Pilots who race small quadcopters by the picture from an on-board camera want a ready-to-fly machine. They crash often, and they repair the craft on the grass between heats. We are a specialist maker and sell about 3,000 a year through hobby dealers. The dealers want few spare-part numbers and a price that a club pilot will pay. We need an FPV racing quadcopter with a forward camera, 5.8 GHz video and a 2.4 GHz control link.

The pilot must see at once which end is the front. A broken rotor support must be replaceable at the field with hand tools and no soldering.

The craft must take parts that dealers already stock:
- a three-cell pack of 104 x 34 x 24 mm and 187 g, with an XT60 plug
- a 32 mm board camera with M2 holes on a 28 mm square
- a 36 mm flight controller with M3 holes on a 30.5 mm square

We have routing, turning, sheet-metal, moulding, printing and board-assembly shops, and suppliers for castings, extrusions, wire parts, finishing, motors, electronics and fasteners.

| Target or limit | Value |
|---|---|
| Rotor spacing, diagonal | 250 mm |
| Carrying case, propellers in any position | 360 x 360 x 125 mm |
| Mass with battery | 580 g at most |
| Full thrust | 4 N per rotor at 20,000 rpm |
| Level speed | 14 m/s at least |
| Flight time | 0.17 h (10 min) at a mean of 130 W, 11.1 V |
| Air under the belly on short grass | 10 mm at least |
| Air temperature | 0 to 40 °C |
| Cost of parts and making | 150 euros at most |

# The design

**What the craft must lift and survive**

Full thrust is 4 x 4 = 16 N. At 520 g the craft weighs 5.1 N, so it has about three times its weight in thrust and hovers on 1.3 N per rotor. The steady load on each rotor support is 4 N upward at its end. Crashes will exceed that, so I plan for breakage and make the support quick to change.

**Where the rotors can go**

A square layout with a 250 mm diagonal puts each motor 88.4 mm from the centreline. A 127 mm propeller would then sweep to 24.9 mm from it. I need a body 50 mm wide for the electronics, and the propellers turn at the height of the bay, so they would graze it. I stretch the square to 196 x 155.5 mm, which keeps the diagonal. The discs now stop 34.5 mm from the centreline, 9.5 mm outside the body. Front and rear discs are 28.5 mm apart. A 152 mm propeller would still fit the case at 348 mm, but it would reach 22 mm from the centreline and hit the body.

For speed I choose a 3 inch pitch. At 20,000 rpm that advances 0.0762 x 333 = 25 m/s without slip. A 2 inch pitch gives 17 m/s, too close to 14 once slip is taken off.

**An open sandwich**

A moulded shell would hide the wiring, but it adds mass and a large tool, and it has to come off for every repair. I use flat plates on posts. A single plate with four arms would be simpler still, yet one broken arm would scrap it. So the arms are separate, and one shape fits all four corners because it has a post hole on each side of its centreline. The dealer stocks one arm.

The main deck lies on top of the arm roots. Ten millimetres below them, on eight threaded spacers, hangs the power board, which is also the floor. A separate distribution board in the bay would still need a floor plate under it. The speed controllers are 5.5 mm high on 1 mm tape, so they fit in this double floor, away from the propellers.

The battery goes on the top deck. Under the belly, which stands 18 mm above the ground, a 24 mm pack would need longer legs. A 2 mm pad keeps it off the window edges, and a strap holds pack and plug.

**Plates, and what the price does to them**

Woven carbon plate (about 55 GPa, 600 MPa) is the stiff choice. Phenolic laminate has about 7 GPa and 100 MPa, but the sheet is much cheaper, and seven plates go into each craft. The cost limit decides for laminate: 3 mm for the arms and 1.5 mm for the decks and nose plate. All are routed, so no plate needs a tool of its own.

The arm is 24 mm wide. Its weakest section is at the inner chevron window, where 24 - 16.5 = 7.5 mm of width remains, as far as 72.4 mm from the motor. The stress there is 4 x 72.4 / (7.5 x 3² / 6) = 26 MPa, about a quarter of the strength. Stiffness is poorer: even without windows the tip would rise 4 x 75³ / (3 x 7,000 x 54) = 1.5 mm. I keep the receiver's whips clear of the plates, so carbon can be routed to the same outlines if pilots will pay for it.

Two screws hold each arm 79 mm from the motor, and the screw of a deck post holds it 8 mm further in. If the arm pivots on the pair, the post screw sees 4 x 79 / 8 = 40 N, which is little for an M3.

The legs are 30 mm long, of 5 mm bar in 7075. The six posts are the same diameter in 6061. Both are sawn from bright bar, faced to length on the lathe and tapped, which suits 12,000 and 18,000 a year without special tools.

**Four direct drives**

All four axes are alike but for their hand: a bought 2204 outrunner of 2,300 rpm/V with the propeller clamped on its M5 stud. Unloaded it turns 2,300 x 11.1 = 25,500 rpm. At 20,000 it needs 20,000 / 2,300 = 8.7 V, which leaves 2.4 V for the losses in pack, leads, controller and windings. Whether that is enough must be worked out from their resistances. A reducer would add mass and something to strip.

I estimate that the propeller takes 0.047 N m at 20,000 rpm and 0.015 N m in a hover. The motor gives 4.15 mN m per ampere, so full speed needs about 11 A. The 15 A controller allows 0.06 N m. The lasting rating is 0.035 N m, so full throttle is for bursts. Two 3 x 7 x 3 mm bearings, 8.8 mm apart, carry the shaft.

The propellers are moulded in glass-filled nylon, in two hands. The blade's trailing edge is 0.6 mm, the thinnest that this melt fills. Front propellers are orange and rear ones dark, from the same two tools, and that shows the pilot the nose. Anticlockwise rotors have right-hand nuts and clockwise rotors left-hand ones, so drag tightens both. Silver and black tell them apart.

**Camera and antennas**

The nose plate stands between the decks with tabs in both. Its shoulders are 37.05 mm apart and the posts are 37 mm long, so the front deck screws clamp it. Both heights are held to 0.02 mm, and 0.01 mm of nip remains at worst as made. That is 0.03% of the height, and laminate can shrink by more as it dries out, so the plate needs more nip, to be tested dry.

The video transmitter hangs under the top deck by its jack. Above it stands an antenna of three copper loops in a white ASA dome, moulded as a cup and a cap. The receiver's two whips spread 120 degrees apart in a V mount below the rear of the floor.

**Leads**

Three phase leads leave each motor through the outer slot of its arm, run under the arm through bullet plugs, and pass between the two spacers. The spacers leave 7 mm, and the leads take 5.8. Battery leads come down the right flank and are tied to the floor, so a pull doesn't reach their solder. The main deck's upper edges are broken by 0.2 mm because leads lie on them.

**Building and mending it**

Standoffs and front posts go on the main deck first, then the arms with motors and legs. The wired floor follows as a unit, then the flight controller, receiver, nose plate, top deck and antenna. Propellers come next, and the battery is plugged in last.

To change an arm, the pilot cuts one tie, parts three bullet plugs and takes out three screws with a 2 mm key. The post screw comes out through a 6.3 mm hole in the floor. On the front arms an L-key is needed, because the top deck covers one screw. The motor and leg then move to the new arm.

**Check against the brief**

- Diagonal: met, 250 mm.
- Case: met, 323 x 283 mm over the discs and 111.5 mm high.
- Mass: met by estimate, 520 g; to be weighed.
- Thrust and rotor speed: to be tested; the torque is there for bursts.
- Level speed: to be tested.
- Flight time: missed with a reserve. The pack holds 11.1 x 2.2 = 24.4 Wh, which is 11 min at 130 W. The buzzer sounds with a fifth left, at about 9 min. To fly 10 min before it sounds, the pack must hold 130 x 0.17 / (0.8 x 11.1) = 2.5 Ah, and will probably weigh more: can the dealers stock one, or will the buyer take 9 min? The model below still carries the 2.2 Ah pack, and its release waits for that answer.
- Belly: met on hard ground, 13 mm under the aerial mount; to be tried on turf, where legs that sink over 3 mm would need feet.
- Temperature: to be tested at 40 °C, and at 0 °C, where the pack's voltage sags more; the double floor is open at the sides for air.
- Field repair: met, with hand tools and no soldering.
- Stocked parts: met for pack and camera. We build our own flight controller to the 36 mm size and the 30.5 mm hole square, so a stocked one fits the same standoffs. Its sockets may differ from ours, so adapter leads have to be specified.
- Cost: not costed; parts and making have yet to be priced against 150 euros. Laminate plates, one arm shape, sawn bar and shared propeller tools serve it.

The weak spot is the arm. At 100 MPa it breaks with 1,125 / 46.4 = 24 N on one leg, nearly five times the craft's weight, so a hard landing can snap it. Its flexing may also limit how sharply the controller can be tuned. Both stay open: before release the arm needs narrower windows or carbon, then a drop test and a tuning flight.

There is no main fuse, switch or low-voltage cut-off, since any of them could drop the craft in flight. A crash that crushes the battery leads can therefore short the pack, and they still need a guard on the flank. Only the XT60's shape guards against a reversed pack. The pack sits 1 mm behind the dome, so it must not be strapped further forward. A crash can still throw it there; the top deck needs a stop ahead of the pack, which isn't in the model yet.

design.py (build123d, millimetres) builds the pieces and their assembly, and ends with product, the parts list, where each made piece names the folder of its shop programs. Its other words: bodies: what moves as one, the first standing still; joins: how the copies of a body hold; joints: a tree, each at 0 in the pose drawn; cables: drawn only; order: each copy with the way it comes from, and how far; show: about six seconds of the product at work; yearly: how many are made in a year; spec: the ratings, loads, sizes and flows of such a product; drives: what moves each axis; balances: it walks, flies, swims or balances; tolerances: datums, sizes and fits that matter, by piece. Part 1 of 2:

FILE: design.py
"""250 mm FPV racing quadcopter. The nose points to -y; the craft's left is +x."""
import math

from build123d import *


# ---------------------------------------------------------------- layout
MOTOR_X, MOTOR_Y = 196 / 2, 155.5 / 2
ARM_SWEEP = 25  # from the cross axis
CORNERS = {"front right": (-1, -1), "front left": (1, -1), "rear left": (1, 1), "rear right": (-1, 1)}
SPINS = (1, -1, 1, -1)  # in the order of CORNERS; anticlockwise from above is positive
BLADE_ANGLES = (-47, 43, -43, 60)
LEG_L, ARM_T, PLATE_T, POST_L, POST_D = 30, 3, 1.5, 37, 5
BOARD_T, FLOOR_T, SPACER_L, SPACER_D = 1.6, 2, 10, 6
ARM_Z = LEG_L
DECK_Z = ARM_Z + ARM_T
BAY_Z = DECK_Z + PLATE_T
TOP_Z = BAY_Z + POST_L
ROOF_Z = TOP_Z + PLATE_T
FLOOR_Z = ARM_Z - SPACER_L  # top of the power board
M3, M3_HOLE, M3_CORE, M3_PITCH = 3, 3.2, 2.5, 0.5
M2, M2_HOLE, M2_AF, M2_NUT_H = 2, 2.2, 4, 1.6
M5, M5_CORE, M5_PITCH = 5, 4.2, 0.8
CUT_R = 0.8  # inside corners that the router leaves
DECK_EDGE = 0.2  # the main deck's upper edges are broken, as leads lie on them
POST_THREAD, POST_DRILL, POST_CHAMFER = 7.5, 9, 0.3
FOOT_CHAMFER = 0.6

# ---------------------------------------------------------------- arm: u runs from the motor's axis to the root, v across
ARM_W, ARM_L, ARM_CORNER, PAD_D, PAD_BLEND, PAD_BORE = 24, 91.5, 3, 28, 5, 7
LEG_U, TIE_U, WING_U = 26, 50, 75
BOLT_U, BOLT_V = 79, 6.5
POST_U, POST_V = 87, 3.7  # the post's screw is the arm's third fixing; a hole each side suits any corner
CHEVRON_U, CHEVRON_PITCH, CHEVRONS, CHEVRON_W, CHEVRON_SPAN, CHEVRON_SWEEP = 35, 10, 4, 4.7, 16.5, 4
LEAD_SLOT_U, LEAD_SLOT_W, LEAD_SLOT_SWEEP = 13, 6, 5
LEAD_WAY_U, LEAD_WAY_W = 11, 7.5  # the slot's middle is opened for the motor's sleeved leads, which cover it

# ---------------------------------------------------------------- decks
DECK_W, DECK_CORNER, NOSE_Y, TAIL_Y, WING_ROOT_Y = 50, 4, -108, 88, 24
FRONT_X, FRONT_Y = 21.5, -87.5  # front posts and nose plate
SLOT_W, SIDE_SLOT_X = 3, 19
MAIN_SIDE_SLOTS = ((-80, -59), (-20, -6), (8, 20), (58, 79))
NOSE_SLOT = (-105, -91.5)
TAIL_SLOT_Y, TAIL_SLOT_X, TAIL_SLOT_L, TAIL_SLOT_W = 83, 12, 9, 2.6
TAIL_WINDOW = (73, 26, 10)  # middle, width, length
LEAD_WINDOWS = ((-30, 19, 13), (-10, 22, 12), (12, 26, 12))  # ways for the leads out of the double floor
MAIN_TRUSSES, MAIN_TRUSS_W, MAIN_TRUSS_L, TRUSS_BAR = (-61.5, 43.5), 29, 41, 3.5
TOP_FRONT_Y, TOP_REAR_Y, TOP_NOTCH_W, TOP_NOTCH = -92, 42, 28, 2.5
TOP_SIDE_SLOTS = ((-74, -55), (-32, -14), (-10, 8), (12, 30))
TOP_TRUSS_Y, TOP_TRUSS_W, TOP_TRUSS_L = -62, 23, 36
DAMPER_X, DAMPER_YS, DAMPER_D = 16, (-80.5, -47), 4.5
TOP_CHEVRON_Y, TOP_CHEVRON_PITCH, TOP_CHEVRONS, TOP_CHEVRON = -32, 21, 3, (14, 25, 10)  # width, span, sweep
TOP_SQUARE_X, TOP_SQUARE_Y, TOP_SQUARE = 8.5, -37, 7
TAB_X, TAB_W, TAB_PLAY, TAB_SLOT_L, TAB_LEAD = 9, 8, 0.1, 9.4, 0.4
NOSE_NIP = 0.05  # the nose plate stands higher than the posts, so that the front deck screws clamp it
NOSE_W, NOSE_H = 37.5, POST_L + NOSE_NIP
LENS_Z, LENS_HOLE, EAR_SPAN, EAR_W = 54, 23, 28.5, 5.5
NOSE_MIDDLE = BAY_Z + POST_L / 2 - LENS_Z  # from the lens's axis
CAMERA_PITCH = 28  # M2 holes of the 32 mm board camera

# ---------------------------------------------------------------- boards
FLOOR_END_Y, FLOOR_HOLE_X, FLOOR_HOLE_Y = 57, 26, 29.5
FLOOR_SCREW_HOLE = 3.5  # takes up the scatter of the eight spacers
ROOT_ACCESS_D = 6.3  # a root screw comes out through the floor, so that an arm is changed by itself
FC_SIZE, FC_PITCH, FC_Y, FC_CORNER, FC_STANDOFF = 36, 30.5, -14, 3, 8  # the 30.5 mm flight controller pattern
FC_Z = BAY_Z + FC_STANDOFF
BATTERY_WIRE, BATTERY_LAND_X, BATTERY_LAND_Y, BATTERY_LAND = 3.5, -8.5, {"+": -16, "-": -9}, (13, 5)  # the 14 AWG leads lie flat on solder lands
LEAD_TIE_X, LEAD_TIE_HOLE = -18, 3  # a tie through the floor takes the pull of those leads
ESC_LAND_X, ESC_LAND = -16.5, (4, 4)  # ahead of each speed controller's supply end, in its own axes
CONTROL_SOCKET, VIDEO_SOCKET, SOCKET_H = (6, 12), (-7, 12), 6.6  # on the power board, JST PH of four poles and of two
MOTORS_SOCKET_X, SUPPLY_SOCKET_X, RECEIVER_SOCKET_X, FC_SOCKET_H = 3.5, -6.5, 7.5, 3  # at the flight controller's edges, JST SH
USB_Y, FC_TURN = -5, 180  # the USB socket looks to the left, away from the battery leads
ESC_L, ESC_W, ESC_H, ESC_T, ESC_X, ESC_Y, ESC_WALL, ESC_BARE, ESC_PITCH = 23, 15, 5.5, 1.2, 8.5, 39, 0.3, 2.5, 4.5
ESC_POLES = {"+": ESC_PITCH, "-": -ESC_PITCH}  # y of its supply pads; all four controllers are alike
TAPE_T = 1
ESC_Z = FLOOR_Z + TAPE_T
ESC_PAD_Z = (ESC_H + ESC_T) / 2
RX_W, RX_L, RX_H, RX_Y, RX_WALL, RX_SOCKET_X = 36, 22, 7.5, -54, 0.8, 10
AERIAL_D, AERIAL_XS, AERIAL_Z = 1.1, (-10.5, -9), 3  # the receiver's two coax leads, where they leave its case
VEE_Y, VEE_W, VEE_T, VEE_FORK, VEE_WELL, VEE_REACH = 53, 8, 5, 8, 8, 11  # the aerials' V mount under the floor's rear end
GUIDE_D, GUIDE_BORE, GUIDE_L, GUIDE_START, GUIDE_SPREAD = 3, 1.6, 40, 5, 60  # its tubes spread the two 31 mm whips, so that one always hears
VTX_W, VTX_L, VTX_T, VTX_CAN, VTX_FRONT = 20, 28, 1.2, 2.5, 4
VTX_DROP = TAPE_T + VTX_CAN + VTX_T
CAMERA_SIZE, LENS_D, HOLDER_D, HOLDER_H, LENS_H = 32, 14.5, 15.5, 11, 19.5
HOLDER_PITCH, HOLDER_BASE_H, SENSOR_ROOM = 18, 3.5, 3  # the M12 lens holder's screws, base and hollow
CAMERA_Y = FRONT_Y + PLATE_T / 2 + M2_NUT_H  # front face of its board, which stands on four nuts

# ---------------------------------------------------------------- motor 2204, from its mounting face
BELL_D, BELL_Z, BELL_EDGE_Z, SEAT_Z, SEAT_D, STUD_L = 27.9, 4.5, 14.5, 18, 12, 12
BASE_D, BASE_T, MOUNT_A, MOUNT_B, MOUNT_TURN = 26, 3.5, 16, 19, 45  # the 16 x 19 motor pattern
STATOR_D, STATOR_H, STATOR_Z, TEETH, TOOTH_W, TUBE_D = 22, 4, 7.5, 12, 1.6, 9
COIL_H, COIL_R0, COIL_R1 = 7.5, 6.1, 10
MAGNETS, MAGNET_Z, MAGNET_H, MAGNET_ARC, AIR_GAP, RING_BORE, RING_TOP = 14, 7, 5, 20, 0.3, 26, 13
SHAFT_D, SHAFT_TOP, BEARING_D, BEARING_W, BEARING_ZS, RACE_D = 3, 19, 7, 3, (1.7, 10.5), 4.3  # bearings 683
CLIP_Z, CLIP_T, CLIP_GROOVE, WASHER_T = 0.6, 0.6, 2.3, 0.45  # DIN 6799 2.3
BELL_WINDOWS = 5
SLEEVE_U, SLEEVE_END_U, SLEEVE_CROSS_U, SLEEVE_SLOPE, SLEEVE_T = 9.2, 18.5, 16, 38, 0.3  # heat-shrink on the three leads; it crosses the arm's middle plane

# ---------------------------------------------------------------- propeller 5 x 3 and its nut
HUB_D, HUB_H, HUB_BORE, HUB_DRAFT, HUB_LEAD = 13, 6.5, 5.1, 1, 0.3  # on the M5 propeller seat
BLADE_PITCH, LEADING_EDGE = 3 * 25.4, 0.8
TRAILING_EDGE = 0.6  # the thinnest edge that the glass-filled melt fills
# radius, leading edge (y, z), trailing edge (y), thickness, camber
BLADE = ((4, 2.8, 5.2, -3.2, 2.2, 0), (10, 4, 5.6, -4.9, 1.8, 0.1), (20, 5.1, 5.7, -6.1, 1.5, 0.3),
         (30, 5.8, 5.7, -6.4, 1.3, 0.4), (40, 5.9, 5.7, -5.9, 1.2, 0.4), (50, 5.6, 5.7, -4.5, 1.1, 0.3),
         (57, 5, 5.6, -3.2, 1.1, 0.2), (61, 3.7, 5.3, -2.4, 1.1, 0.1), (63.5, 1.5, 4.9, -1.9, 1.1, 0))
BLADE_ROOT_DROP = {4: 3.8, 10: 4.5, 20: 4.8}  # near the hub its height limits the blade's fall from edge to edge; further out the pitch sets it
NUT_AF, NUT_HEX, NUT_D, NUT_TIP, NUT_CHAMFER = 10, 2.5, 9.6, 3, 0.4
NUT_THREAD, NUT_DRILL = 6.7, 8
SILVER_NUT_H, BLACK_NUT_H = 13.5, 11

# ---------------------------------------------------------------- antenna
ANTENNA_Y, SMA_D, SMA_HOLE, SMA_AF, SMA_PITCH = -78, 6.35, 6.5, 8, 25.4 / 36  # SMA, 1/4-36
SMA_TOP, SMA_NUT_H, PLUG_Z, PLUG_H = 7.5, 1.8, 3, 7.5  # above the top deck
CUP_Z, SEAM_Z, DOME_TOP, DOME_D, DOME_WALL = 84, 97.5, 111.5, 36, 1.2
COAX_D, PIN_D, LOBE_Z, LOBE_R, LOBE_WIRE, LOBE_BEND, LOBE_OPEN, LOBE_TILT, LOBES = 3.6, 0.9, 96, 13, 0.8, 1.2, 105, 45, 3  # quarter waves at 5.8 GHz
LOBE_DROP = (COAX_D + LOBE_WIRE) / 2  # the lower leg lies against the coax's screen
DIMPLE_D, DIMPLE_DEPTH = 16, 0.3  # in the top of the dome
LIP_H, LIP_T, LIP_PLAY, COLLAR_H = 1.5, 1.1, 0.1, 5
# corners of the dome's outline from the seam on: radius, height, blend (negative where hollow), and the inner corner's offset in walls (radial, axial)
CAP_ROWS = ((17.9, 2.2, 3, 1, 0.3), (14.4, 8, -12, 1, 0.4), (12.2, DOME_TOP - SEAM_Z, 3, 0.7, 1))
CUP_ROWS = ((17.9, -1.8, 2, 1, 0.4), (14.8, -4.8, -3, 1, 0.5), (13.4, CUP_Z - SEAM_Z, 4, 0.85, 1))

# ---------------------------------------------------------------- battery, plug, strap, ties
PACK_W, PACK_L, PACK_H, PACK_Y, PACK_EDGE, WRAP_T, CELL_L = 34, 104, 24, -7, 2, 0.7, 92
SKIN_T = 0.2  # clear heat-shrink over the whole pack
PACK_PAD_W, PACK_PAD_L, PACK_PAD_T = 28, 90, 2  # keeps the pouches above the screw heads and off the windows' edges
PACK_Z = ROOF_Z + PACK_PAD_T
BALANCE_L, BALANCE_POLES = 7.5, (-3.75, -1.25, 1.25, 3.75)
XT_W, XT_H, XT_CUT, XT_POLES, XT_REAR, XT_FRONT, XT_NOSE = 8.2, 15.6, 2.5, 7.2, 16, 21, 7  # XT60 with lead caps
XT_Y, XT_Z = 12, 83.5
XT_PAD_L, XT_PAD_H = 20, 12  # foam between the strapped plug and the cells
STRAP_W, STRAP_T, STRAP_Y, STRAP_END_X = 20, 1.2, -2, -3.5
BAR_D, BUCKLE_L, BUCKLE_SIDE, BUCKLE_X, BUCKLE_Z, BUCKLE_SLOPE = 2.2, 11, 2.5, -23.5, 97, 35
TIE_W, TIE_T, PHASE_D, BULLET_D, BULLET_L, BULLET_U, BULLET_PITCH = 2.5, 1, 1.8, 3.8, 17, 53.5, 4.6

UP = (Align.CENTER, Align.CENTER, Align.MIN)
DOWN = (Align.CENTER, Align.CENTER, Align.MAX)


def sin(angle):
    return math.sin(math.radians(angle))


def cos(angle):
    return math.cos(math.radians(angle))


def tan(angle):
    return math.tan(math.radians(angle))


def arm_place(corner):
    """The arm's underside at the motor's axis, with x toward the root."""
    sx, sy = corner
    return Location((sx * MOTOR_X, sy * MOTOR_Y, ARM_Z), (0, 0, math.degrees(math.atan2(-sy * sin(ARM_SWEEP), -sx * cos(ARM_SWEEP)))))


def on_arm(corner, u, v, z=0):
    return tuple((arm_place(corner) * Pos(u, v, z)).position)


def in_plan(u, v):
    """A place on each of the four arms, mirrored about both centre lines."""
    x, y, _ = on_arm((1, 1), u, v)
    return [(sx * x, sy * y) for sx, sy in CORNERS.values()]


BOLTS = in_plan(BOLT_U, BOLT_V) + in_plan(BOLT_U, -BOLT_V)
ARM_POSTS = in_plan(POST_U, POST_V)
FRONT_POSTS = [(-FRONT_X, FRONT_Y), (FRONT_X, FRONT_Y)]
POSTS = ARM_POSTS + FRONT_POSTS
FC_HOLES = [(sx * FC_PITCH / 2, FC_Y + sy * FC_PITCH / 2) for sx, sy in CORNERS.values()]
FLOOR_HOLES = [(sx * FLOOR_HOLE_X, sy * FLOOR_HOLE_Y) for sx, sy in CORNERS.values()]
MOUNTS = [(MOUNT_A / 2, 0), (0, MOUNT_B / 2), (-MOUNT_A / 2, 0), (0, -MOUNT_B / 2)]
CAMERA_HOLES = [(sx * CAMERA_PITCH / 2, sy * CAMERA_PITCH / 2) for sx, sy in CORNERS.values()]
HOLDER_HOLES = [(0, -HOLDER_PITCH / 2), (0, HOLDER_PITCH / 2)]
XT_X = -PACK_W / 2 - PACK_PAD_T - XT_W / 2
LEAD_TIE_HOLES = [(LEAD_TIE_X, BATTERY_LAND_Y[sign] + side * (BATTERY_WIRE + TIE_T) / 2) for sign, side in (("+", -1), ("-", 1))]


# ---------------------------------------------------------------- sketches that several pieces share
def chevron(width, span, sweep):
    """A slot whose point, at the origin, looks to -x."""
    with BuildSketch(mode=Mode.PRIVATE) as slot:
        Polygon((0, 0), (sweep, -span / 2), (sweep + width, -span / 2), (width, 0), (sweep + width, span / 2), (sweep, span / 2), align=None)
        fillet(slot.vertices(), CUT_R)
    return slot.sketch


def lead_slot():
    """The arm's outer chevron, squared off in the middle for the motor's leads."""
    near = LEAD_SLOT_U + LEAD_SLOT_SWEEP * LEAD_WAY_W / CHEVRON_SPAN
    tip = LEAD_SLOT_U + LEAD_SLOT_SWEEP
    side = [(LEAD_WAY_U, LEAD_WAY_W / 2), (near, LEAD_WAY_W / 2), (tip, CHEVRON_SPAN / 2), (tip + LEAD_SLOT_W, CHEVRON_SPAN / 2), (near + LEAD_SLOT_W, LEAD_WAY_W / 2)]
    with BuildSketch(mode=Mode.PRIVATE) as slot:
        Polygon(*[(u, -v) for u, v in side], *reversed(side), align=None)
        fillet(slot.vertices(), CUT_R)
    return slot.sketch


def truss(width, length, front=True):
    """Triangular windows round two crossed bars; without the front one if that place is needed."""
    with BuildSketch(mode=Mode.PRIVATE) as windows:
        Rectangle(width, length)
        if not front:
            Polygon((0, 0), (-width / 2, -length / 2), (width / 2, -length / 2), align=None, mode=Mode.SUBTRACT)
        for side in (-1, 1):
            Rectangle(2 * length, TRUSS_BAR, rotation=side * math.degrees(math.atan2(length, width)), mode=Mode.SUBTRACT)
        fillet(windows.vertices(), CUT_R)
    return windows.sketch


def winged_outline(front, rear):
    """The deck's strip with the four wings that cover the arm roots."""
    tip_x, tip_y, _ = on_arm((1, 1), WING_U, ARM_W / 2)
    heel_y = tip_y + (tip_x - DECK_W / 2) * cos(ARM_SWEEP) / sin(ARM_SWEEP)
    wing = [(DECK_W / 2, WING_ROOT_Y), (tip_x, tip_y), (DECK_W / 2, heel_y)]
    ends = [[(DECK_W / 2, y)] if abs(y) > heel_y + DECK_CORNER else [] for y in (front, rear)]
    side = ends[0] + [(x, -y) for x, y in reversed(wing)] + wing + ends[1]
    with BuildSketch(mode=Mode.PRIVATE) as outline:
        Polygon(*side, *[(-x, y) for x, y in reversed(side)], align=None)
        fillet(outline.vertices().filter_by(lambda p: abs(p.X) < tip_x - 1), DECK_CORNER)
        fillet(outline.vertices().filter_by(lambda p: abs(p.X) > tip_x - 1), 1)
    return outline.sketch


def deck_slots(spans):
    """The slots along both edges of a deck, and those for the nose plate's tabs."""
    with BuildSketch(mode=Mode.PRIVATE) as slots:
        for y0, y1 in spans:
            with Locations((-SIDE_SLOT_X, (y0 + y1) / 2), (SIDE_SLOT_X, (y0 + y1) / 2)):
                SlotOverall(y1 - y0, SLOT_W, rotation=90)
        with Locations((-TAB_X, FRONT_Y), (TAB_X, FRONT_Y)):
            SlotOverall(TAB_SLOT_L, PLATE_T + TAB_PLAY)
    return slots.sketch


def band(rolls, thickness, closed=False):
    """The section of a strap that is drawn anticlockwise round rolls (x, y, radius)."""
    pairs = list(zip(rolls, rolls[1:] + rolls[:1] * closed))
    normals = [math.atan2(b[1] - a[1], b[0] - a[0]) - math.acos((a[2] - b[2]) / math.dist(a[:2], b[:2])) for a, b in pairs]
    at = lambda roll, angle, more: (roll[0] + (roll[2] + more) * math.cos(angle), roll[1] + (roll[2] + more) * math.sin(angle))
    with BuildSketch(mode=Mode.PRIVATE) as section:
        for (a, b), normal in zip(pairs, normals):
            Polygon(at(a, normal, 0), at(a, normal, thickness), at(b, normal, thickness), at(b, normal, 0), align=None)
        for (_, roll), start, end in zip(pairs, normals, normals[1:] + normals[:1] * closed):
            middle = start + (end - start) % math.tau / 2
            with BuildLine():
                for more in (0, thickness):
                    ThreePointArc(*[at(roll, angle, more) for angle in (start, middle, end)])
                for angle in (start, end):
                    Line(at(roll, angle, 0), at(roll, angle, thickness))
            make_face()
    return section.sketch


def ring(outside, bore, height, edge=0):
    with BuildPart() as part:
        Cylinder(outside / 2, height, align=UP)
        if edge:
            chamfer(part.edges().filter_by(GeomType.CIRCLE), edge)
        Hole(bore / 2)
    return part.part


def hexagon(across_flats, bore, height):
    """A nut or standoff, with its corners turned off."""
    with BuildPart() as part:
        Cylinder(across_flats * 0.58, height, align=UP)
        chamfer(part.edges().filter_by(GeomType.CIRCLE), across_flats * 0.07)
        with BuildSketch():
            RegularPolygon(across_flats / 2, 6, major_radius=False)
        extrude(amount=height, mode=Mode.INTERSECT)
        Hole(bore / 2)
    return part.part


# ---------------------------------------------------------------- carbon plates
def make_arm():
    with BuildPart() as arm:
        with BuildSketch() as outline:
            Circle(PAD_D / 2)
            Rectangle(ARM_L, ARM_W, align=(Align.MIN, Align.CENTER))
            fillet(outline.vertices().filter_by_position(Axis.X, 1, PAD_D / 2), PAD_BLEND)
            fillet(outline.vertices().group_by(Axis.X)[-1], ARM_CORNER)
        extrude(amount=ARM_T)
        with BuildSketch():
            with PolarLocations((MOUNT_A + MOUNT_B) / 4, 4, MOUNT_TURN):
                SlotCenterToCenter((MOUNT_B - MOUNT_A) / 2, M3_HOLE)
            add(lead_slot())
            with Locations(*[(CHEVRON_U + k * CHEVRON_PITCH, 0) for k in range(CHEVRONS)]):
                add(chevron(CHEVRON_W, CHEVRON_SPAN, CHEVRON_SWEEP))
        extrude(amount=ARM_T, mode=Mode.SUBTRACT)
        Hole(PAD_BORE / 2)  # clears the shaft's clip
        with Locations((LEG_U, 0), (BOLT_U, BOLT_V), (BOLT_U, -BOLT_V), (POST_U, POST_V), (POST_U, -POST_V)):
            Hole(M3_HOLE / 2)
    return arm.part


def make_main_deck():
    with BuildPart() as deck:
        with BuildSketch():
            add(winged_outline(NOSE_Y, TAIL_Y))
        extrude(amount=PLATE_T)
        with BuildSketch():
            add(deck_slots(MAIN_SIDE_SLOTS))
            with Locations((0, sum(NOSE_SLOT) / 2)):
                SlotOverall(NOSE_SLOT[1] - NOSE_SLOT[0], SLOT_W, rotation=90)
            with Locations((-TAIL_SLOT_X, TAIL_SLOT_Y), (TAIL_SLOT_X, TAIL_SLOT_Y)):
                SlotOverall(TAIL_SLOT_L, TAIL_SLOT_W)
            for y, width, length in (TAIL_WINDOW, *LEAD_WINDOWS):
                with Locations((0, y)):
                    RectangleRounded(width, length, 1.5)
            with Locations(*[(0, y) for y in MAIN_TRUSSES]):
                add(truss(MAIN_TRUSS_W, MAIN_TRUSS_L))
        extrude(amount=PLATE_T, mode=Mode.SUBTRACT)
        chamfer(deck.edges().group_by(Axis.Z)[-1], DECK_EDGE)
        with Locations(*BOLTS, *POSTS, *FC_HOLES, (0, TAIL_SLOT_Y)):
            Hole(M3_HOLE / 2)
    return deck.part


def make_top_deck():
    with BuildPart() as deck:
        with BuildSketch() as outline:
            with Locations((0, (TOP_FRONT_Y + TOP_REAR_Y) / 2)):
                Rectangle(DECK_W, TOP_REAR_Y - TOP_FRONT_Y)
            with Locations((0, TOP_REAR_Y)):
                Trapezoid(TOP_NOTCH_W + 2 * TOP_NOTCH, TOP_NOTCH, 45, rotation=180, align=(Align.CENTER, Align.MIN), mode=Mode.SUBTRACT)
            fillet(outline.vertices().filter_by(lambda p: abs(p.X) > DECK_W / 2 - 1), DECK_CORNER)
            fillet(outline.vertices().filter_by(lambda p: abs(p.X) < TOP_NOTCH_W / 2 + TOP_NOTCH + 1), 2)
        extrude(amount=PLATE_T)
        with BuildSketch():
            add(deck_slots(TOP_SIDE_SLOTS))
            with Locations((0, TOP_TRUSS_Y)):
                add(truss(TOP_TRUSS_W, TOP_TRUSS_L, front=False))
            with Locations((-TOP_SQUARE_X, TOP_SQUARE_Y), (TOP_SQUARE_X, TOP_SQUARE_Y)):
                RectangleRounded(TOP_SQUARE, TOP_SQUARE, 1)
            with Locations(*[(0, TOP_CHEVRON_Y + k * TOP_CHEVRON_PITCH) for k in range(TOP_CHEVRONS)]):
                add(chevron(*TOP_CHEVRON), rotation=90)
        extrude(amount=PLATE_T, mode=Mode.SUBTRACT)
        with Locations(*POSTS):
            Hole(M3_HOLE / 2)
        with Locations(*[(side * DAMPER_X, y) for side in (-1, 1) for y in DAMPER_YS]):
            Hole(DAMPER_D / 2)
        with Locations((0, ANTENNA_Y)):
            Hole(SMA_HOLE / 2)
    return deck.part


def make_nose_plate():
    """Lies flat, with the lens's axis at the origin."""
    with BuildPart() as plate:
        with BuildSketch() as outline:
            with Locations((0, NOSE_MIDDLE)):
                Rectangle(NOSE_W, NOSE_H)
                with GridLocations(2 * TAB_X, 0, 2, 1):
                    Rectangle(TAB_W, POST_L + 2 * PLATE_T)
                    with GridLocations(TAB_W + 2 * CUT_R, NOSE_H, 2, 2):
                        Circle(CUT_R, mode=Mode.SUBTRACT)  # reliefs let the shoulders seat
            levels = outline.vertices().group_by(Axis.Y)
            chamfer(levels[0] + levels[-1], TAB_LEAD)
        extrude(amount=PLATE_T)
        with BuildSketch():
            Circle(LENS_HOLE / 2)
            SlotOverall(EAR_SPAN, EAR_W)
        extrude(amount=PLATE_T, mode=Mode.SUBTRACT)
        with Locations(*CAMERA_HOLES):
            Hole(M2_HOLE / 2)
    return plate.part


# ---------------------------------------------------------------- circuit boards, bare
def make_power_board():
    with BuildPart() as board:
        with BuildSketch():
            add(winged_outline(-FLOOR_END_Y, FLOOR_END_Y))
        extrude(amount=FLOOR_T)
        with Locations(*BOLTS):
            Hole(FLOOR_SCREW_HOLE / 2)
        with Locations(*FLOOR_HOLES, (0, VEE_Y)):
            Hole(M3_HOLE / 2)
        with Locations(*ARM_POSTS):
            Hole(ROOT_ACCESS_D / 2)
        with Locations(*LEAD_TIE_HOLES):
            Hole(LEAD_TIE_HOLE / 2)
    return board.part


def make_flight_controller():
    with BuildPart() as board:
        with BuildSketch():
            RectangleRounded(FC_SIZE, FC_SIZE, FC_CORNER)
        extrude(amount=BOARD_T)
        with GridLocations(FC_PITCH, FC_PITCH, 2, 2):
            Hole(M3_HOLE / 2)
    return board.part


# ---------------------------------------------------------------- turned pieces
def tapped_hole(major, core, thread, drilled):
    """A blind tapped hole that runs from z = 0 to +z, with its countersunk mouth and the drill's point."""
    with BuildPart(mode=Mode.PRIVATE) as hole:
        with BuildSketch(Plane.XZ):
            Polygon((0, 0), (major / 2 + 0.15, 0), (major / 2, 0.15), (major / 2, thread), (core / 2, thread), (core / 2, drilled),
                    (0, drilled + core / 2 * cos(59) / sin(59)), align=None)
        revolve(axis=Axis.Z)
    return hole.part


def make_deck_post():
    with BuildPart() as post:
        Cylinder(POST_D / 2, POST_L, align=UP)
        chamfer(post.edges().filter_by(GeomType.CIRCLE), POST_CHAMFER)
        with Locations(Pos(0, 0, 0), Location((0, 0, POST_L), (180, 0, 0))):
            add(tapped_hole(M3, M3_CORE, POST_THREAD, POST_DRILL), mode=Mode.SUBTRACT)
    return post.part


def make_leg():
    with BuildPart() as leg:
        Cylinder(POST_D / 2, LEG_L, align=UP)
        chamfer(leg.edges().sort_by(Axis.Z)[0], FOOT_CHAMFER)
        chamfer(leg.edges().sort_by(Axis.Z)[-1], POST_CHAMFER)
        with Locations(Location((0, 0, LEG_L), (180, 0, 0))):
            add(tapped_hole(M3, M3_CORE, POST_THREAD, POST_DRILL), mode=Mode.SUBTRACT)
    return leg.part


def nut_dome(height):
    """The radius of the dome's flank, and the point (r, z) where the flank runs into the round tip."""
    rise = height - NUT_TIP - NUT_HEX
    flank = (rise ** 2 + (NUT_D / 2) ** 2 - NUT_TIP ** 2) / (NUT_D - 2 * NUT_TIP)
    share = NUT_TIP / (flank - NUT_TIP)
    return flank, ((flank - NUT_D / 2) * share, height - NUT_TIP + rise * share)


def domed_nut(height):
    flank, blend = nut_dome(height)
    corner = NUT_AF / 2 / cos(30)
    with BuildPart() as nut:
        with BuildSketch(Plane.XZ):
            with BuildLine():
                Polyline((0, height), (0, 0), (corner - NUT_CHAMFER, 0), (corner + 1, NUT_CHAMFER + 1), (corner + 1, NUT_HEX), (NUT_D / 2, NUT_HEX))
                RadiusArc((NUT_D / 2, NUT_HEX), blend, -flank)
                RadiusArc(blend, (0, height), -NUT_TIP)
            make_face()
        revolve(axis=Axis.Z)
        with BuildSketch():
            RegularPolygon(NUT_AF / 2, 6, major_radius=False)
        extrude(amount=height, mode=Mode.INTERSECT)
        add(tapped_hole(M5, M5_CORE, NUT_THREAD, NUT_DRILL), mode=Mode.SUBTRACT)
    return nut.part


def make_silver_nut():
    """M5 right-hand, for the anticlockwise rotors."""
    return domed_nut(SILVER_NUT_H)


def make_black_nut():
    """M5 left-hand, for the clockwise rotors."""
    return domed_nut(BLACK_NUT_H)


# ---------------------------------------------------------------- moulded pieces
def blade_section(radius, lead_y, lead_z, trail_y, thickness, camber):
    """An aerofoil that is thickest at a third of its chord, with a round nose and a thin trailing edge."""
    front, back = lead_y - LEADING_EDGE / 2, trail_y + TRAILING_EDGE / 2
    drop = BLADE_ROOT_DROP.get(radius, (front - back) * BLADE_PITCH / (math.tau * radius))
    lead, trail = Vector(front, lead_z), Vector(back, lead_z - drop)
    along = (lead - trail).normalized()
    across, crown = Vector(-along.Y, along.X), lead + (trail - lead) / 3 + Vector(0, camber)
    with BuildSketch(Plane.YZ.offset(radius), mode=Mode.PRIVATE) as section:
        with BuildLine():
            for side in (across, -across):
                Spline(lead + side * LEADING_EDGE / 2, crown + side * thickness / 2, trail + side * TRAILING_EDGE / 2)
            for edge, out, size in ((lead, along, LEADING_EDGE), (trail, -along, TRAILING_EDGE)):
                ThreePointArc(*[edge + way * size / 2 for way in (across, out, -across)])
        make_face()
    return section.sketch


def make_propeller_ccw():
    lean = HUB_H / 2 * sin(HUB_DRAFT) / cos(HUB_DRAFT)
    with BuildPart() as propeller:
        blade = loft([blade_section(*row) for row in BLADE], mode=Mode.PRIVATE)
        with BuildSketch(Plane.XZ):
            Polygon((0, 0), (HUB_D / 2 - lean, 0), (HUB_D / 2, HUB_H / 2), (HUB_D / 2 - lean, HUB_H), (0, HUB_H), align=None)
        revolve(axis=Axis.Z)
        with PolarLocations(0, 2):
            add(blade)
        with BuildSketch(Plane.XZ):
            mouth = HUB_BORE / 2 + lean
            Polygon((0, 0), (mouth + HUB_LEAD, 0), (mouth, HUB_LEAD), (HUB_BORE / 2, HUB_H / 2), (mouth, HUB_H - HUB_LEAD), (mouth + HUB_LEAD, HUB_H), (0, HUB_H), align=None)
        revolve(axis=Axis.Z, mode=Mode.SUBTRACT)
    return propeller.part


def make_propeller_cw():
    with BuildPart() as propeller:
        add(make_propeller_ccw())
        mirror(about=Plane.XZ, mode=Mode.REPLACE)
    return propeller.part


def dome_body(rows, wall):
    """Half of the dome from its seam to its flat end, or the room inside it."""
    way = math.copysign(1, rows[-1][1])
    corners = [(r - wall * out, z - way * wall * along) for r, z, _, out, along in rows]
    with BuildPart(mode=Mode.PRIVATE) as body:
        with BuildSketch(Plane.XZ) as profile:
            Polygon((0, 0), (DOME_D / 2 - wall, 0), *corners, (0, corners[-1][1]), align=None)
            for corner, (_, _, blend, _, _) in zip(corners, rows):
                fillet(profile.vertices().sort_by_distance(corner)[0], abs(blend - wall))
        revolve(axis=Axis.Z)
    return body.part


def make_dome_cap():
    with BuildPart() as cap:
        add(dome_body(CAP_ROWS, 0))
        add(dome_body(CAP_ROWS, DOME_WALL), mode=Mode.SUBTRACT)
        with Locations((0, 0, DOME_TOP - SEAM_Z)):
            Cone(DIMPLE_D / 2 - 3 * DIMPLE_DEPTH, DIMPLE_D / 2, DIMPLE_DEPTH, align=DOWN, mode=Mode.SUBTRACT)
    return cap.part


def make_dome_cup():
    """Hangs from the seam: a lip centres the cap, and a collar is glued on the coax."""
    floor, lip, bore = CUP_Z - SEAM_Z, DOME_D / 2 - DOME_WALL - LIP_PLAY, COAX_D / 2 + LIP_PLAY
    with BuildPart() as cup:
        add(dome_body(CUP_ROWS, 0))
        add(dome_body(CUP_ROWS, DOME_WALL), mode=Mode.SUBTRACT)
        with BuildSketch(Plane.XZ):
            Polygon((lip + 0.5, 0), (lip, 0), (lip - 0.2, LIP_H), (lip - LIP_T, LIP_H), (lip - LIP_T - 0.1, -2.6), (lip + 0.5, -1), align=None)
            Polygon((0, floor + DOME_WALL), (bore + LIP_T + 0.2, floor + DOME_WALL), (bore + LIP_T + 0.1, floor + COLLAR_H), (0, floor + COLLAR_H), align=None)
        revolve(axis=Axis.Z)
        fillet(cup.edges().filter_by(GeomType.CIRCLE).filter_by_position(Axis.Z, floor + DOME_WALL - 0.01, floor + DOME_WALL + 0.01).sort_by(SortBy.RADIUS)[0], DOME_WALL / 2)
        with Locations((0, 0, floor)):
            Cone(bore + 0.1, bore, COLLAR_H, align=UP, mode=Mode.SUBTRACT)
    return cup.part


# ---------------------------------------------------------------- antenna lobe
def lobe_path():
    """Start (x, y), first leg, three bends (angle, radius) and last leg of the flat loop; the coax's pin is at the origin."""
    drop, reach = LOBE_DROP / sin(LOBE_TILT), LOBE_R - LOBE_BEND
    before, after = (math.degrees(math.asin(offset / reach)) for offset in (drop - LOBE_BEND, LOBE_BEND))
    rise = math.asin(sin(LOBE_OPEN) * sin(LOBE_TILT))
    stop = (PIN_D + LOBE_WIRE * math.sin(rise)) / 2 / math.cos(rise)
    bends = ((90 - before, LOBE_BEND), (LOBE_OPEN + before - after, LOBE_R), (90 + after, LOBE_BEND))
    return (-LOBE_WIRE, -drop), reach * cos(before) + LOBE_WIRE, bends, reach * cos(after) - stop


def make_antenna_lobe():
    start, first, bends, last = lobe_path()
    with BuildPart() as lobe:
        with BuildLine():
            run = PolarLine(start, first, 0)
            for angle, radius in bends:
                run = JernArc(run @ 1, run % 1, radius, angle)
            Line(run @ 1, run @ 1 + (run % 1) * last)
        with BuildSketch(Plane(origin=start, z_dir=(1, 0, 0))):
            Circle(LOBE_WIRE / 2)
        sweep()
    return lobe.part


# ---------------------------------------------------------------- bought: motor
def make_motor_base():
    with BuildPart() as base:
        with BuildSketch() as foot:
            Circle(BASE_D / 2)
            with PolarLocations(BASE_D / 2 - 1, 4, MOUNT_TURN):
                Circle(4.8, mode=Mode.SUBTRACT)  # air, and the way out for the leads
            fillet(foot.vertices().filter_by(lambda p: math.hypot(p.X, p.Y) > BASE_D / 2 - 0.1 and abs(p.Y) > 1), 0.6)
        extrude(amount=BASE_T)
        Cylinder(TUBE_D / 2, BEARING_ZS[1] + BEARING_W, align=UP)
        Cylinder(TUBE_D / 2 + 0.4, STATOR_Z, align=UP)
        Hole(BEARING_D / 2 - 0.6)
        Cylinder(BEARING_D / 2, BEARING_ZS[0] + BEARING_W, align=UP, mode=Mode.SUBTRACT)
        with Locations((0, 0, BEARING_ZS[1])):
            Cylinder(BEARING_D / 2, BEARING_W, align=UP, mode=Mode.SUBTRACT)
        with Locations(*MOUNTS):
            Hole(M3 / 2)
    return base.part


def make_motor_stator():
    with BuildPart() as stator:
        with BuildSketch(Plane.XY.offset(STATOR_Z)):
            Circle(STATOR_D / 2)
            Circle(COIL_R1 + 0.3, mode=Mode.SUBTRACT)
            with PolarLocations(STATOR_D / 2, TEETH, 180 / TEETH):
                Rectangle(3, 1.2, mode=Mode.SUBTRACT)
            with PolarLocations(0, TEETH):
                Rectangle(COIL_R1 + 0.6, TOOTH_W, align=(Align.MIN, Align.CENTER))
            Circle(COIL_R0 - 0.1)
            Circle(TUBE_D / 2, mode=Mode.SUBTRACT)
        extrude(amount=STATOR_H)
    return stator.part


def make_motor_windings():
    middle = STATOR_Z + STATOR_H / 2
    with BuildPart() as coil:
        for radius, width, height in ((COIL_R0, 3, COIL_H - 1), (COIL_R1, 4.6, COIL_H)):
            with BuildSketch(Plane.YZ.offset(radius)):
                with Locations((0, middle)):
                    RectangleRounded(width, height, width * 0.4)
        loft()
        with Locations((0, 0, middle)):
            Box(STATOR_D, TOOTH_W, STATOR_H, mode=Mode.SUBTRACT)
    with BuildPart() as windings:
        with PolarLocations(0, TEETH):
            add(coil.part)
        with BuildSketch(Plane.XY.offset(middle - COIL_H / 2 - 0.2)):
            Circle(COIL_R0 + 1.4)
            Circle(COIL_R0 + 0.4, mode=Mode.SUBTRACT)
        extrude(amount=1.2)  # the wires that link the coils
    return windings.part


def make_motor_magnet():
    with BuildPart() as magnet:
        with BuildSketch(Plane.XZ):
            with Locations((RING_BORE / 2, MAGNET_Z)):
                Rectangle((RING_BORE - STATOR_D) / 2 - AIR_GAP, MAGNET_H, align=(Align.MAX, Align.MIN))
        revolve(axis=Axis.Z, revolution_arc=MAGNET_ARC)
    return magnet.part


def make_motor_ring():
    return ring(BELL_D, RING_BORE, RING_TOP - BELL_Z, 0.2)


def make_motor_bell():
    r, spigot, boss = BELL_D / 2, MAGNET_Z + MAGNET_H, BEARING_ZS[1] + BEARING_W
    with BuildPart() as bell:
        with BuildSketch(Plane.XZ):
            Polygon((0, SHAFT_TOP), (SHAFT_D / 2, SHAFT_TOP), (SHAFT_D / 2, boss), (RACE_D / 2, boss), (RACE_D / 2, boss + 0.6), (TUBE_D / 2, boss + 0.6), (SEAT_D / 2, boss + 1.8),
                    (RING_BORE / 2 - 0.8, BELL_EDGE_Z - 0.6), (RING_BORE / 2 - 0.8, spigot), (RING_BORE / 2, spigot), (RING_BORE / 2, RING_TOP), (r, RING_TOP),
                    (r, BELL_EDGE_Z), (r - 0.8, BELL_EDGE_Z + 0.6), (SEAT_D / 2, SEAT_Z - 1.5), (SEAT_D / 2, SEAT_Z), (M5 / 2, SEAT_Z),
                    (M5 / 2, SEAT_Z + STUD_L - 0.5), (M5 / 2 - 0.5, SEAT_Z + STUD_L), (0, SEAT_Z + STUD_L), align=None)
        revolve(axis=Axis.Z)
        with BuildSketch(Plane.XY.offset(RING_TOP)):
            with PolarLocations(0, BELL_WINDOWS):
                SlotArc(CenterArc((0, 0), 9.4, -10, 20, mode=Mode.PRIVATE), 5)
            with PolarLocations(8, BELL_WINDOWS, 180 / BELL_WINDOWS):
                Circle(0.75)
        extrude(amount=SEAT_Z, mode=Mode.SUBTRACT)
    return bell.part


def make_motor_shaft():
    with BuildPart() as shaft:
        with Locations((0, 0, SHAFT_TOP)):
            Cylinder(SHAFT_D / 2, SHAFT_TOP - 0.1, align=DOWN)
        with BuildSketch(Plane.XY.offset(CLIP_Z)):
            Circle(SHAFT_D)
            Circle(CLIP_GROOVE / 2, mode=Mode.SUBTRACT)
        extrude(amount=CLIP_T + 0.05, mode=Mode.SUBTRACT)
    return shaft.part


def make_motor_clip():
    with BuildPart() as clip:
        with BuildSketch():
            Circle(3)
            Circle(CLIP_GROOVE / 2, mode=Mode.SUBTRACT)
            Polygon((0, -0.8), (3, -1.5), (3, 1.5), (0, 0.8), align=None, mode=Mode.SUBTRACT)
        extrude(amount=CLIP_T)
    return clip.part


def sleeve_z(u):
    """Height of the motor's leads over the arm's underside, on their straight run down from the windings."""
    return ARM_T / 2 + (SLEEVE_CROSS_U - u) * tan(SLEEVE_SLOPE)


def make_motor_sleeve():
    """In the arm's axes. It holds the leads off the rotor ring, and off the edges of the arm's slot."""
    mouth = Plane(origin=(SLEEVE_U, 0, sleeve_z(SLEEVE_U)), x_dir=(0, 1, 0), z_dir=(cos(SLEEVE_SLOPE), 0, -sin(SLEEVE_SLOPE)))
    with BuildPart() as sleeve:
        with BuildSketch(mouth):
            SlotCenterToCenter(2 * PHASE_D, PHASE_D + 2 * SLEEVE_T)
            SlotCenterToCenter(2 * PHASE_D, PHASE_D, mode=Mode.SUBTRACT)
        extrude(amount=(SLEEVE_END_U - SLEEVE_U) / cos(SLEEVE_SLOPE))
    return sleeve.part


def make_motor_washer():
    return ring(RACE_D, SHAFT_D, WASHER_T)


def make_bearing_inner_ring():
    return ring(RACE_D, SHAFT_D, BEARING_W)


def make_bearing_outer_ring():
    return ring(BEARING_D, RACE_D + 0.1, BEARING_W, 0.1)


# ---------------------------------------------------------------- bought: electronics
def make_esc_board():
    """The phase pads are at +x; at -x lie plus (toward +y), the signal pads and minus."""
    with BuildPart() as board:
        with Locations((0, 0, ESC_PAD_Z)):
            Box(ESC_L, ESC_W - 2 * ESC_WALL, ESC_T, align=DOWN)
            with Locations((3.8, 0)), GridLocations(4.5, 4, 2, 3):
                Box(3.3, 3.3, 1, align=UP)  # the bridge's six transistors
            with Locations((-6.1, 0)), GridLocations(0, 4, 1, 3):
                Box(3.2, 2.5, ESC_H - ESC_WALL - ESC_PAD_Z, align=UP)  # capacitors
        with Locations((0, 0, ESC_WALL)):
            Box(7, 7, ESC_PAD_Z - ESC_T - ESC_WALL, align=UP)  # processor
    return board.part


def make_esc_sleeve():
    with BuildPart() as sleeve:
        with BuildSketch(Plane.YZ):
            with Locations((0, ESC_H / 2)):
                RectangleRounded(ESC_W, ESC_H, 1.8)
                RectangleRounded(ESC_W - 2 * ESC_WALL, ESC_H - 2 * ESC_WALL, 1.8 - ESC_WALL, mode=Mode.SUBTRACT)
        extrude(amount=ESC_L / 2 - ESC_BARE, both=True)
        with BuildSketch(*[Plane.YZ.offset(x) for x in (ESC_BARE - ESC_L / 2, ESC_L / 2 - ESC_BARE - ESC_WALL)]):
            with Locations((0, ESC_H / 2)):
                RectangleRounded(ESC_W, ESC_H, 1.8)
                Rectangle(ESC_W - 2 * ESC_WALL, ESC_T, mode=Mode.SUBTRACT)
        extrude(amount=ESC_WALL)  # the ends shrink down onto the board
    return sleeve.part


def tape(length, width, thickness=TAPE_T):
    with BuildPart() as pad:
        Box(length, width, thickness, align=UP)
    return pad.part


def make_esc_tape():
    return tape(ESC_L - 2 * ESC_BARE, ESC_W - 4)


def make_receiver_tape():
    return tape(RX_W - 2, RX_L - 2)


def make_transmitter_tape():
    return tape(VTX_W - 4, VTX_L / 2)


def make_plug_pad():
    return tape(XT_PAD_H, XT_PAD_L, PACK_PAD_T)


def make_battery_pad():
    return tape(PACK_PAD_W, PACK_PAD_L, PACK_PAD_T)


def make_receiver_board():
    with BuildPart() as board:
        with Locations((0, 0, RX_WALL)):
            Box(RX_W - 2 * RX_WALL, RX_L - 2 * RX_WALL, 1, align=UP)
            with Locations((-5, -2, 1)):
                Box(16, 12, 2.5, align=UP)  # radio module, with the sockets of the two aerial leads
            with Locations((RX_SOCKET_X, RX_L / 2 - RX_WALL - 2.5, 1)):
                Box(8, 5, RX_H - 2 * RX_WALL - 1, align=UP)  # socket
    return board.part


def make_receiver_case():
    with BuildPart() as case:
        Box(RX_W, RX_L, RX_H, align=UP)
        fillet(case.edges().filter_by(Axis.Z), 1.5)
        chamfer(case.edges().group_by(Axis.Z)[-1], 0.6)
        with Locations((0, 0, RX_H / 2)):
            Box(RX_W - 2 * RX_WALL, RX_L - 2 * RX_WALL, RX_H - 2 * RX_WALL, mode=Mode.SUBTRACT)
            with Locations((RX_SOCKET_X, RX_L / 2)):
                Box(7, 2 * RX_WALL, 3, mode=Mode.SUBTRACT)  # for the plug
        with Locations((sum(AERIAL_XS) / 2, RX_L / 2, AERIAL_Z)):
            Box(3.2, 2 * RX_WALL, 1.6, mode=Mode.SUBTRACT)  # for the aerial leads
        with Locations((-RX_W / 2 + 6, RX_L / 2 - 5, RX_H)):
            CounterBoreHole(0.6, 1.5, 0.4, 1)  # bind button
    return case.part


def guide_place(side):
    """The inner end of an aerial tube in the mount's axes, with z along the tube."""
    return Location((0, VEE_FORK, -VEE_T / 2), (0, 0, -side * GUIDE_SPREAD)) * Location((0, GUIDE_START, 0), (-90, 0, 0))


def make_aerial_mount():
    """Hangs from its screw."""
    with BuildPart() as mount:
        with BuildSketch():
            SlotCenterPoint((0, VEE_FORK / 2), (0, 0), VEE_W)
            with Locations((0, VEE_FORK)):
                Circle(VEE_WELL / 2 + 1.5)
                for side in (-1, 1):
                    Rectangle(GUIDE_D + 2, VEE_REACH, rotation=side * GUIDE_SPREAD, align=(Align.CENTER, Align.MIN))
        extrude(amount=-VEE_T)
        Hole(M3 / 2)
        with Locations((0, VEE_FORK)):
            Cylinder(VEE_WELL / 2, VEE_T - 1, align=DOWN, mode=Mode.SUBTRACT)
        with Locations(guide_place(-1), guide_place(1)):
            Cylinder(GUIDE_D / 2, VEE_REACH, align=UP, mode=Mode.SUBTRACT)
            Cylinder(GUIDE_BORE / 2, GUIDE_START, align=DOWN, mode=Mode.SUBTRACT)
    return mount.part


def make_aerial_tube():
    return ring(GUIDE_D, GUIDE_BORE, GUIDE_L, 0.3)


def make_video_transmitter():
    """Hangs by its SMA jack; the origin is the jack's shoulder."""
    with BuildPart() as unit:
        with Locations((0, VTX_L / 2 - VTX_FRONT, -VTX_DROP)):
            Box(VTX_W, VTX_L, VTX_T, align=UP)
            with Locations((0, 4.5, VTX_T)):
                Box(VTX_W - 2, VTX_L - 11, VTX_CAN, align=UP)  # shield
            with Locations((-VTX_W / 2 + 2.5, 0)):
                Box(5, 9, 3, align=DOWN)  # socket for the camera
            with Locations((4, VTX_L / 2 - 2.5)):
                Box(6, 5, 3, align=DOWN)  # socket for the supply
            with Locations((4, -2)):
                Box(6, 8, 2, align=DOWN)  # channel switches
        with BuildSketch():
            RegularPolygon(SMA_AF / 2, 6, major_radius=False)
        extrude(amount=VTX_T - VTX_DROP)
        Cylinder(SMA_D / 2, PLATE_T + SMA_TOP, align=UP)
    return unit.part


def make_sma_nut():
    return hexagon(SMA_AF, SMA_D, SMA_NUT_H)


def make_antenna_stem():
    """The origin is the mouth of its SMA plug."""
    foot = ROOF_Z + PLUG_Z
    with BuildPart() as stem:
        add(hexagon(SMA_AF, COAX_D / 2, PLUG_H))
        Cylinder(3, CUP_Z - foot, align=UP)
        Cylinder(COAX_D / 2, LOBE_Z + LOBE_WIRE - foot, align=UP)
        Cylinder(PIN_D / 2, LOBE_Z + LOBE_DROP + 2 * LOBE_WIRE - foot, align=UP)
        Cylinder(SMA_D / 2, SMA_TOP - PLUG_Z, align=UP, mode=Mode.SUBTRACT)
    return stem.part


def make_camera_board():
    """The lens looks along +z from the board's front face."""
    with BuildPart() as board:
        with BuildSketch():
            RectangleRounded(CAMERA_SIZE, CAMERA_SIZE, 1)
        extrude(amount=-BOARD_T)
        with Locations(*CAMERA_HOLES, *HOLDER_HOLES):
            Hole(M2_HOLE / 2)
        Box(9, 9, 2.5, align=UP)  # CCD
        with Locations((0, 1, -BOARD_T)):
            Box(10, 10, 1.2, align=DOWN)
        with Locations((-6, -12, -BOARD_T)):
            Box(7, 4, 3.5, align=DOWN)  # socket
    return board.part


def make_lens_holder():
    with BuildPart() as holder:
        with BuildSketch():
            RectangleRounded(HOLDER_D + 1, HOLDER_D + 1, 3)
            SlotCenterToCenter(HOLDER_PITCH, 4, rotation=90)
        extrude(amount=HOLDER_BASE_H)
        Cylinder(HOLDER_D / 2, HOLDER_H, align=UP)
        Hole(6)  # M12 x 0.5
        Box(12, 12, SENSOR_ROOM, align=UP, mode=Mode.SUBTRACT)
        with Locations(*HOLDER_HOLES):
            Hole(M2 / 2)
    return holder.part


def make_lens():
    r = LENS_D / 2
    with BuildPart() as lens:
        with BuildSketch(Plane.XZ):
            Polygon((3, 6), (6, 6), (6, HOLDER_H), (r + 0.3, HOLDER_H), (r + 0.3, HOLDER_H + 2), (6, HOLDER_H + 2), (6, LENS_H - 4.5), (r, LENS_H - 4.5),
                    (r, LENS_H - 0.4), (r - 0.4, LENS_H), (5.2, LENS_H), (3, LENS_H - 1), align=None)
        revolve(axis=Axis.Z)
        with Locations((0, 0, LENS_H - 4.5)), PolarLocations(r, 30):
            Box(0.5, 0.6, 3, align=UP, mode=Mode.SUBTRACT)  # grip of the focus ring
    return lens.part

def make_lens_glass():
    with BuildPart() as glass:
        with BuildSketch(Plane.XZ):
            with BuildLine():
                Polyline((0, LENS_H - 0.4), (0, 7), (3, 7), (3, LENS_H - 1.2))
                RadiusArc((3, LENS_H - 1.2), (0, LENS_H - 0.4), -6)
            make_face()
        revolve(axis=Axis.Z)
    return glass.part


# ---------------------------------------------------------------- bought: battery, plugs, strap, ties
def make_battery_cells():
    """Three pouches, taped face to face."""
    pouch = (PACK_H - 2 * WRAP_T) / 3
    with BuildPart() as cells:
        with BuildSketch(Plane.XZ):
            with Locations((0, PACK_H / 2)), GridLocations(0, pouch, 1, 3):
                RectangleRounded(PACK_W - 2 * SKIN_T, pouch, 1.3)
        extrude(amount=CELL_L / 2, both=True)
    return cells.part


def make_battery_wrap():
    """Runs lengthwise round the three cells, and covers their tabs at the ends."""
    with BuildPart() as wrap:
        with Locations((0, 0, PACK_H / 2)):
            Box(PACK_W - 2 * SKIN_T, PACK_L, PACK_H - 2 * SKIN_T)
        fillet(wrap.edges(), PACK_EDGE - SKIN_T)
        with Locations((0, 0, WRAP_T)):
            Box(PACK_W, CELL_L, PACK_H - 2 * WRAP_T, align=UP, mode=Mode.SUBTRACT)
    return wrap.part


def make_battery_skin():
    """Shrunk over the whole pack; the cells show through it at the flanks."""
    with BuildPart() as skin:
        with BuildSketch(Plane.XZ):
            with Locations((0, PACK_H / 2)):
                RectangleRounded(PACK_W, PACK_H, PACK_EDGE)
                RectangleRounded(PACK_W - 2 * SKIN_T, PACK_H - 2 * SKIN_T, PACK_EDGE - SKIN_T, mode=Mode.SUBTRACT)
        extrude(amount=PACK_L / 2, both=True)
    return skin.part


def make_balance_plug():
    """JST XH, four poles; the leads enter at +x."""
    with BuildPart() as plug:
        Box(BALANCE_L, 4, 12.3)
        with Locations(*[(-BALANCE_L / 2, 0, z) for z in BALANCE_POLES]):
            Box(6, 1, 1, mode=Mode.SUBTRACT)
    return plug.part


def xt60_section(less=0):
    """XT60: the square side is plus and lies up; the bevelled side is minus."""
    w, h = XT_W / 2 - less, XT_H / 2 - less
    with BuildSketch(Plane.XZ, mode=Mode.PRIVATE) as section:
        Polygon((w, h), (-w, h), (-w, XT_CUT - h), (XT_CUT - w, -h), (w - XT_CUT, -h), (w, XT_CUT - h), align=None)
    return section.sketch


def make_battery_plug():
    with BuildPart() as plug:
        extrude(xt60_section(), amount=-XT_REAR)
        extrude(xt60_section(0.8), amount=XT_NOSE)
        with Locations((-XT_W / 2, XT_REAR / 2), (XT_W / 2, XT_REAR / 2)):
            Box(0.6, 0.6, XT_H, mode=Mode.SUBTRACT)  # seam of the lead cap
        with Locations(Plane.XZ), GridLocations(0, XT_POLES, 1, 2):
            Cylinder(1.75, XT_NOSE, align=UP, mode=Mode.SUBTRACT)
    return plug.part


def make_craft_plug():
    with BuildPart() as plug:
        extrude(xt60_section(), amount=XT_FRONT)
        extrude(xt60_section(0.7), amount=XT_NOSE + 0.2, mode=Mode.SUBTRACT)
        with Locations(Plane.XZ.offset(0.5)), GridLocations(0, XT_POLES, 1, 2):
            Cylinder(1.75, XT_NOSE, align=UP)
    return plug.part


def buckle_bars():
    return [(BUCKLE_X + side * BUCKLE_L / 2 * cos(BUCKLE_SLOPE), BUCKLE_Z + side * BUCKLE_L / 2 * sin(BUCKLE_SLOPE)) for side in (-1, 1)]


def make_strap():
    """Sewn to the buckle's lower bar, it runs over the plug, under the top deck, over the battery, and back onto itself."""
    low, high = buckle_bars()
    edge, eye, top = 0.2, BAR_D / 2 + STRAP_T, PACK_Z + PACK_H
    plug_x = XT_X - XT_W / 2
    rolls = [(plug_x + edge, low[1] - eye + 0.6, edge), (plug_x + edge, XT_Z - XT_H / 2 + XT_CUT, edge), (edge - DECK_W / 2 - 0.1, TOP_Z + edge, edge), (DECK_W / 2 - edge + 0.1, TOP_Z + edge, edge),
             (DECK_W / 2 - edge + 0.1, ROOF_Z, edge), (PACK_W / 2 - PACK_EDGE, top - PACK_EDGE, PACK_EDGE), (high[0] + eye - 0.6, top - edge, edge)]
    with BuildPart() as strap:
        with BuildSketch(Plane.XZ):
            add(band(rolls, STRAP_T))
            Polygon((high[0], top + STRAP_T / 2), (STRAP_END_X, top + STRAP_T / 2), (STRAP_END_X, top + 2 * STRAP_T), (high[0], high[1] + eye - 0.1), align=None)
            with Locations(low, high):
                Circle(eye)
                Circle(BAR_D / 2, mode=Mode.SUBTRACT)
        extrude(amount=STRAP_W / 2, both=True)
    return strap.part


def make_buckle():
    with BuildPart() as buckle:
        with BuildSketch(Plane.XZ):
            SlotCenterToCenter(BUCKLE_L + 1.5, 3.2)
        extrude(amount=STRAP_W / 2 + 0.5 + BUCKLE_SIDE, both=True)
        fillet(buckle.edges().filter_by(Plane.XZ), 0.8)
        Box(2 * BUCKLE_L, STRAP_W + 1, 4, mode=Mode.SUBTRACT)
        with Locations(Plane.XZ), GridLocations(BUCKLE_L, 0, 2, 1):
            Cylinder(BAR_D / 2, STRAP_W + 2)
    return buckle.part


def make_cable_tie():
    """Round the arm and the three leads under it."""
    edge, side = 0.2, ARM_W / 2 - 0.1
    rolls = [(side, 0.1, edge), (side, ARM_T - edge + 0.05, edge), (-side, ARM_T - edge + 0.05, edge), (-side, 0.1, edge),
             (-BULLET_PITCH, -BULLET_D / 2, PHASE_D / 2 + 0.1), (BULLET_PITCH, -BULLET_D / 2, PHASE_D / 2 + 0.1)]
    with BuildPart() as tie:
        with BuildSketch(Plane.YZ):
            add(band(rolls, TIE_T, closed=True))
        extrude(amount=TIE_W / 2, both=True)
        with Locations((0, ARM_W / 2 - 4, -2)):
            Box(4.7, 5, 3.6, align=DOWN)  # head
    return tie.part


def make_lead_tie():
    """Through the floor and over both battery leads."""
    edge, r = 0.2, BATTERY_WIRE / 2
    front, rear = BATTERY_LAND_Y.values()
    rolls = [(rear + r - edge, edge - FLOOR_T, edge), (rear, r, r), (front, r, r), (front - r + edge, edge - FLOOR_T, edge)]
    with BuildPart() as tie:
        with BuildSketch(Plane.YZ):
            add(band(rolls, TIE_T, closed=True))
        extrude(amount=TIE_W / 2, both=True)
        with Locations((0, (front + rear) / 2, BATTERY_WIRE)):
            Box(4.7, 5, 3.6, align=UP)  # head
    return tie.part


def make_bullet_plug():
    with BuildPart() as plug:
        Cylinder(BULLET_D / 2, BULLET_L, rotation=(0, 90, 0))
        chamfer(plug.edges().filter_by(GeomType.CIRCLE), 0.7)
        Cylinder(PHASE_D / 2, BULLET_L, rotation=(0, 90, 0), mode=Mode.SUBTRACT)  # the lead and its contacts
    return plug.part


# ---------------------------------------------------------------- bought: fasteners
def button_screw(length):
    """ISO 7380 M3."""
    with BuildPart() as screw:
        with BuildSketch(Plane.XZ):
            with BuildLine():
                Polyline((1.25, 1.65), (0, 1.65), (0, -length), (1.15, -length), (M3 / 2, 0.35 - length), (M3 / 2, 0), (2.85, 0), (2.85, 0.25))
                RadiusArc((2.85, 0.25), (1.25, 1.65), -3)
            make_face()
        revolve(axis=Axis.Z)
        with BuildSketch(Plane.XY.offset(1.65)):
            RegularPolygon(1, 6, major_radius=False)
        extrude(amount=-1.05, mode=Mode.SUBTRACT)
    return screw.part


def cap_screw(length):
    """ISO 4762 M3."""
    with BuildPart() as screw:
        Cylinder(2.75, 3, align=UP)
        chamfer(screw.edges().sort_by(Axis.Z)[-1], 0.3)
        Cylinder(M3 / 2, length, align=DOWN)
        chamfer(screw.edges().sort_by(Axis.Z)[0], 0.35)
        with BuildSketch(Plane.XY.offset(3)):
            RegularPolygon(1.25, 6, major_radius=False)
        extrude(amount=-1.65, mode=Mode.SUBTRACT)
    return screw.part


def pan_screw(d, length, head_d, head_h):
    """ISO 7045."""
    with BuildPart() as screw:
        Cylinder(head_d / 2, head_h, align=UP)
        fillet(screw.edges().sort_by(Axis.Z)[-1], head_h / 2)
        Cylinder(d / 2, length, align=DOWN)
        chamfer(screw.edges().sort_by(Axis.Z)[0], d * 0.12)
        with Locations((0, 0, head_h)), PolarLocations(0, 2, angular_range=180):
            Box(head_d / 2, d / 4, head_h, mode=Mode.SUBTRACT)
    return screw.part


def make_lock_nut():
    """ISO 10511 M2."""
    with BuildPart() as nut:
        add(hexagon(M2_AF, M2, M2_NUT_H))
        Cylinder(1.9, 2.2, align=UP)
        chamfer(nut.edges().sort_by(Axis.Z)[-1], 0.3)
        Hole(M2 / 2)
    return nut.part


# ---------------------------------------------------------------- places
OVER = Rot(180, 0, 0)
FORWARD = Rot(90, 0, 0)  # a piece's z looks along the nose
ARMS = [arm_place(corner) for corner in CORNERS.values()]
MOTORS = [arm * Location((0, 0, ARM_T), (0, 0, MOUNT_TURN)) for arm in ARMS]
ROTORS = [Location((sx * MOTOR_X, sy * MOTOR_Y, DECK_Z), (0, 0, angle)) for (sx, sy), angle in zip(CORNERS.values(), BLADE_ANGLES)]
ESCS = [Location((sx * ESC_X, sy * ESC_Y, ESC_Z), (0, 0, 90 * sy)) for sx, sy in CORNERS.values()]
ESC_LANDS = [{sign: tuple((esc * Pos(ESC_LAND_X, y)).position)[:2] for sign, y in ESC_POLES.items()} for esc in ESCS]
CONTROLLER = Location((0, FC_Y, FC_Z), (0, 0, FC_TURN))
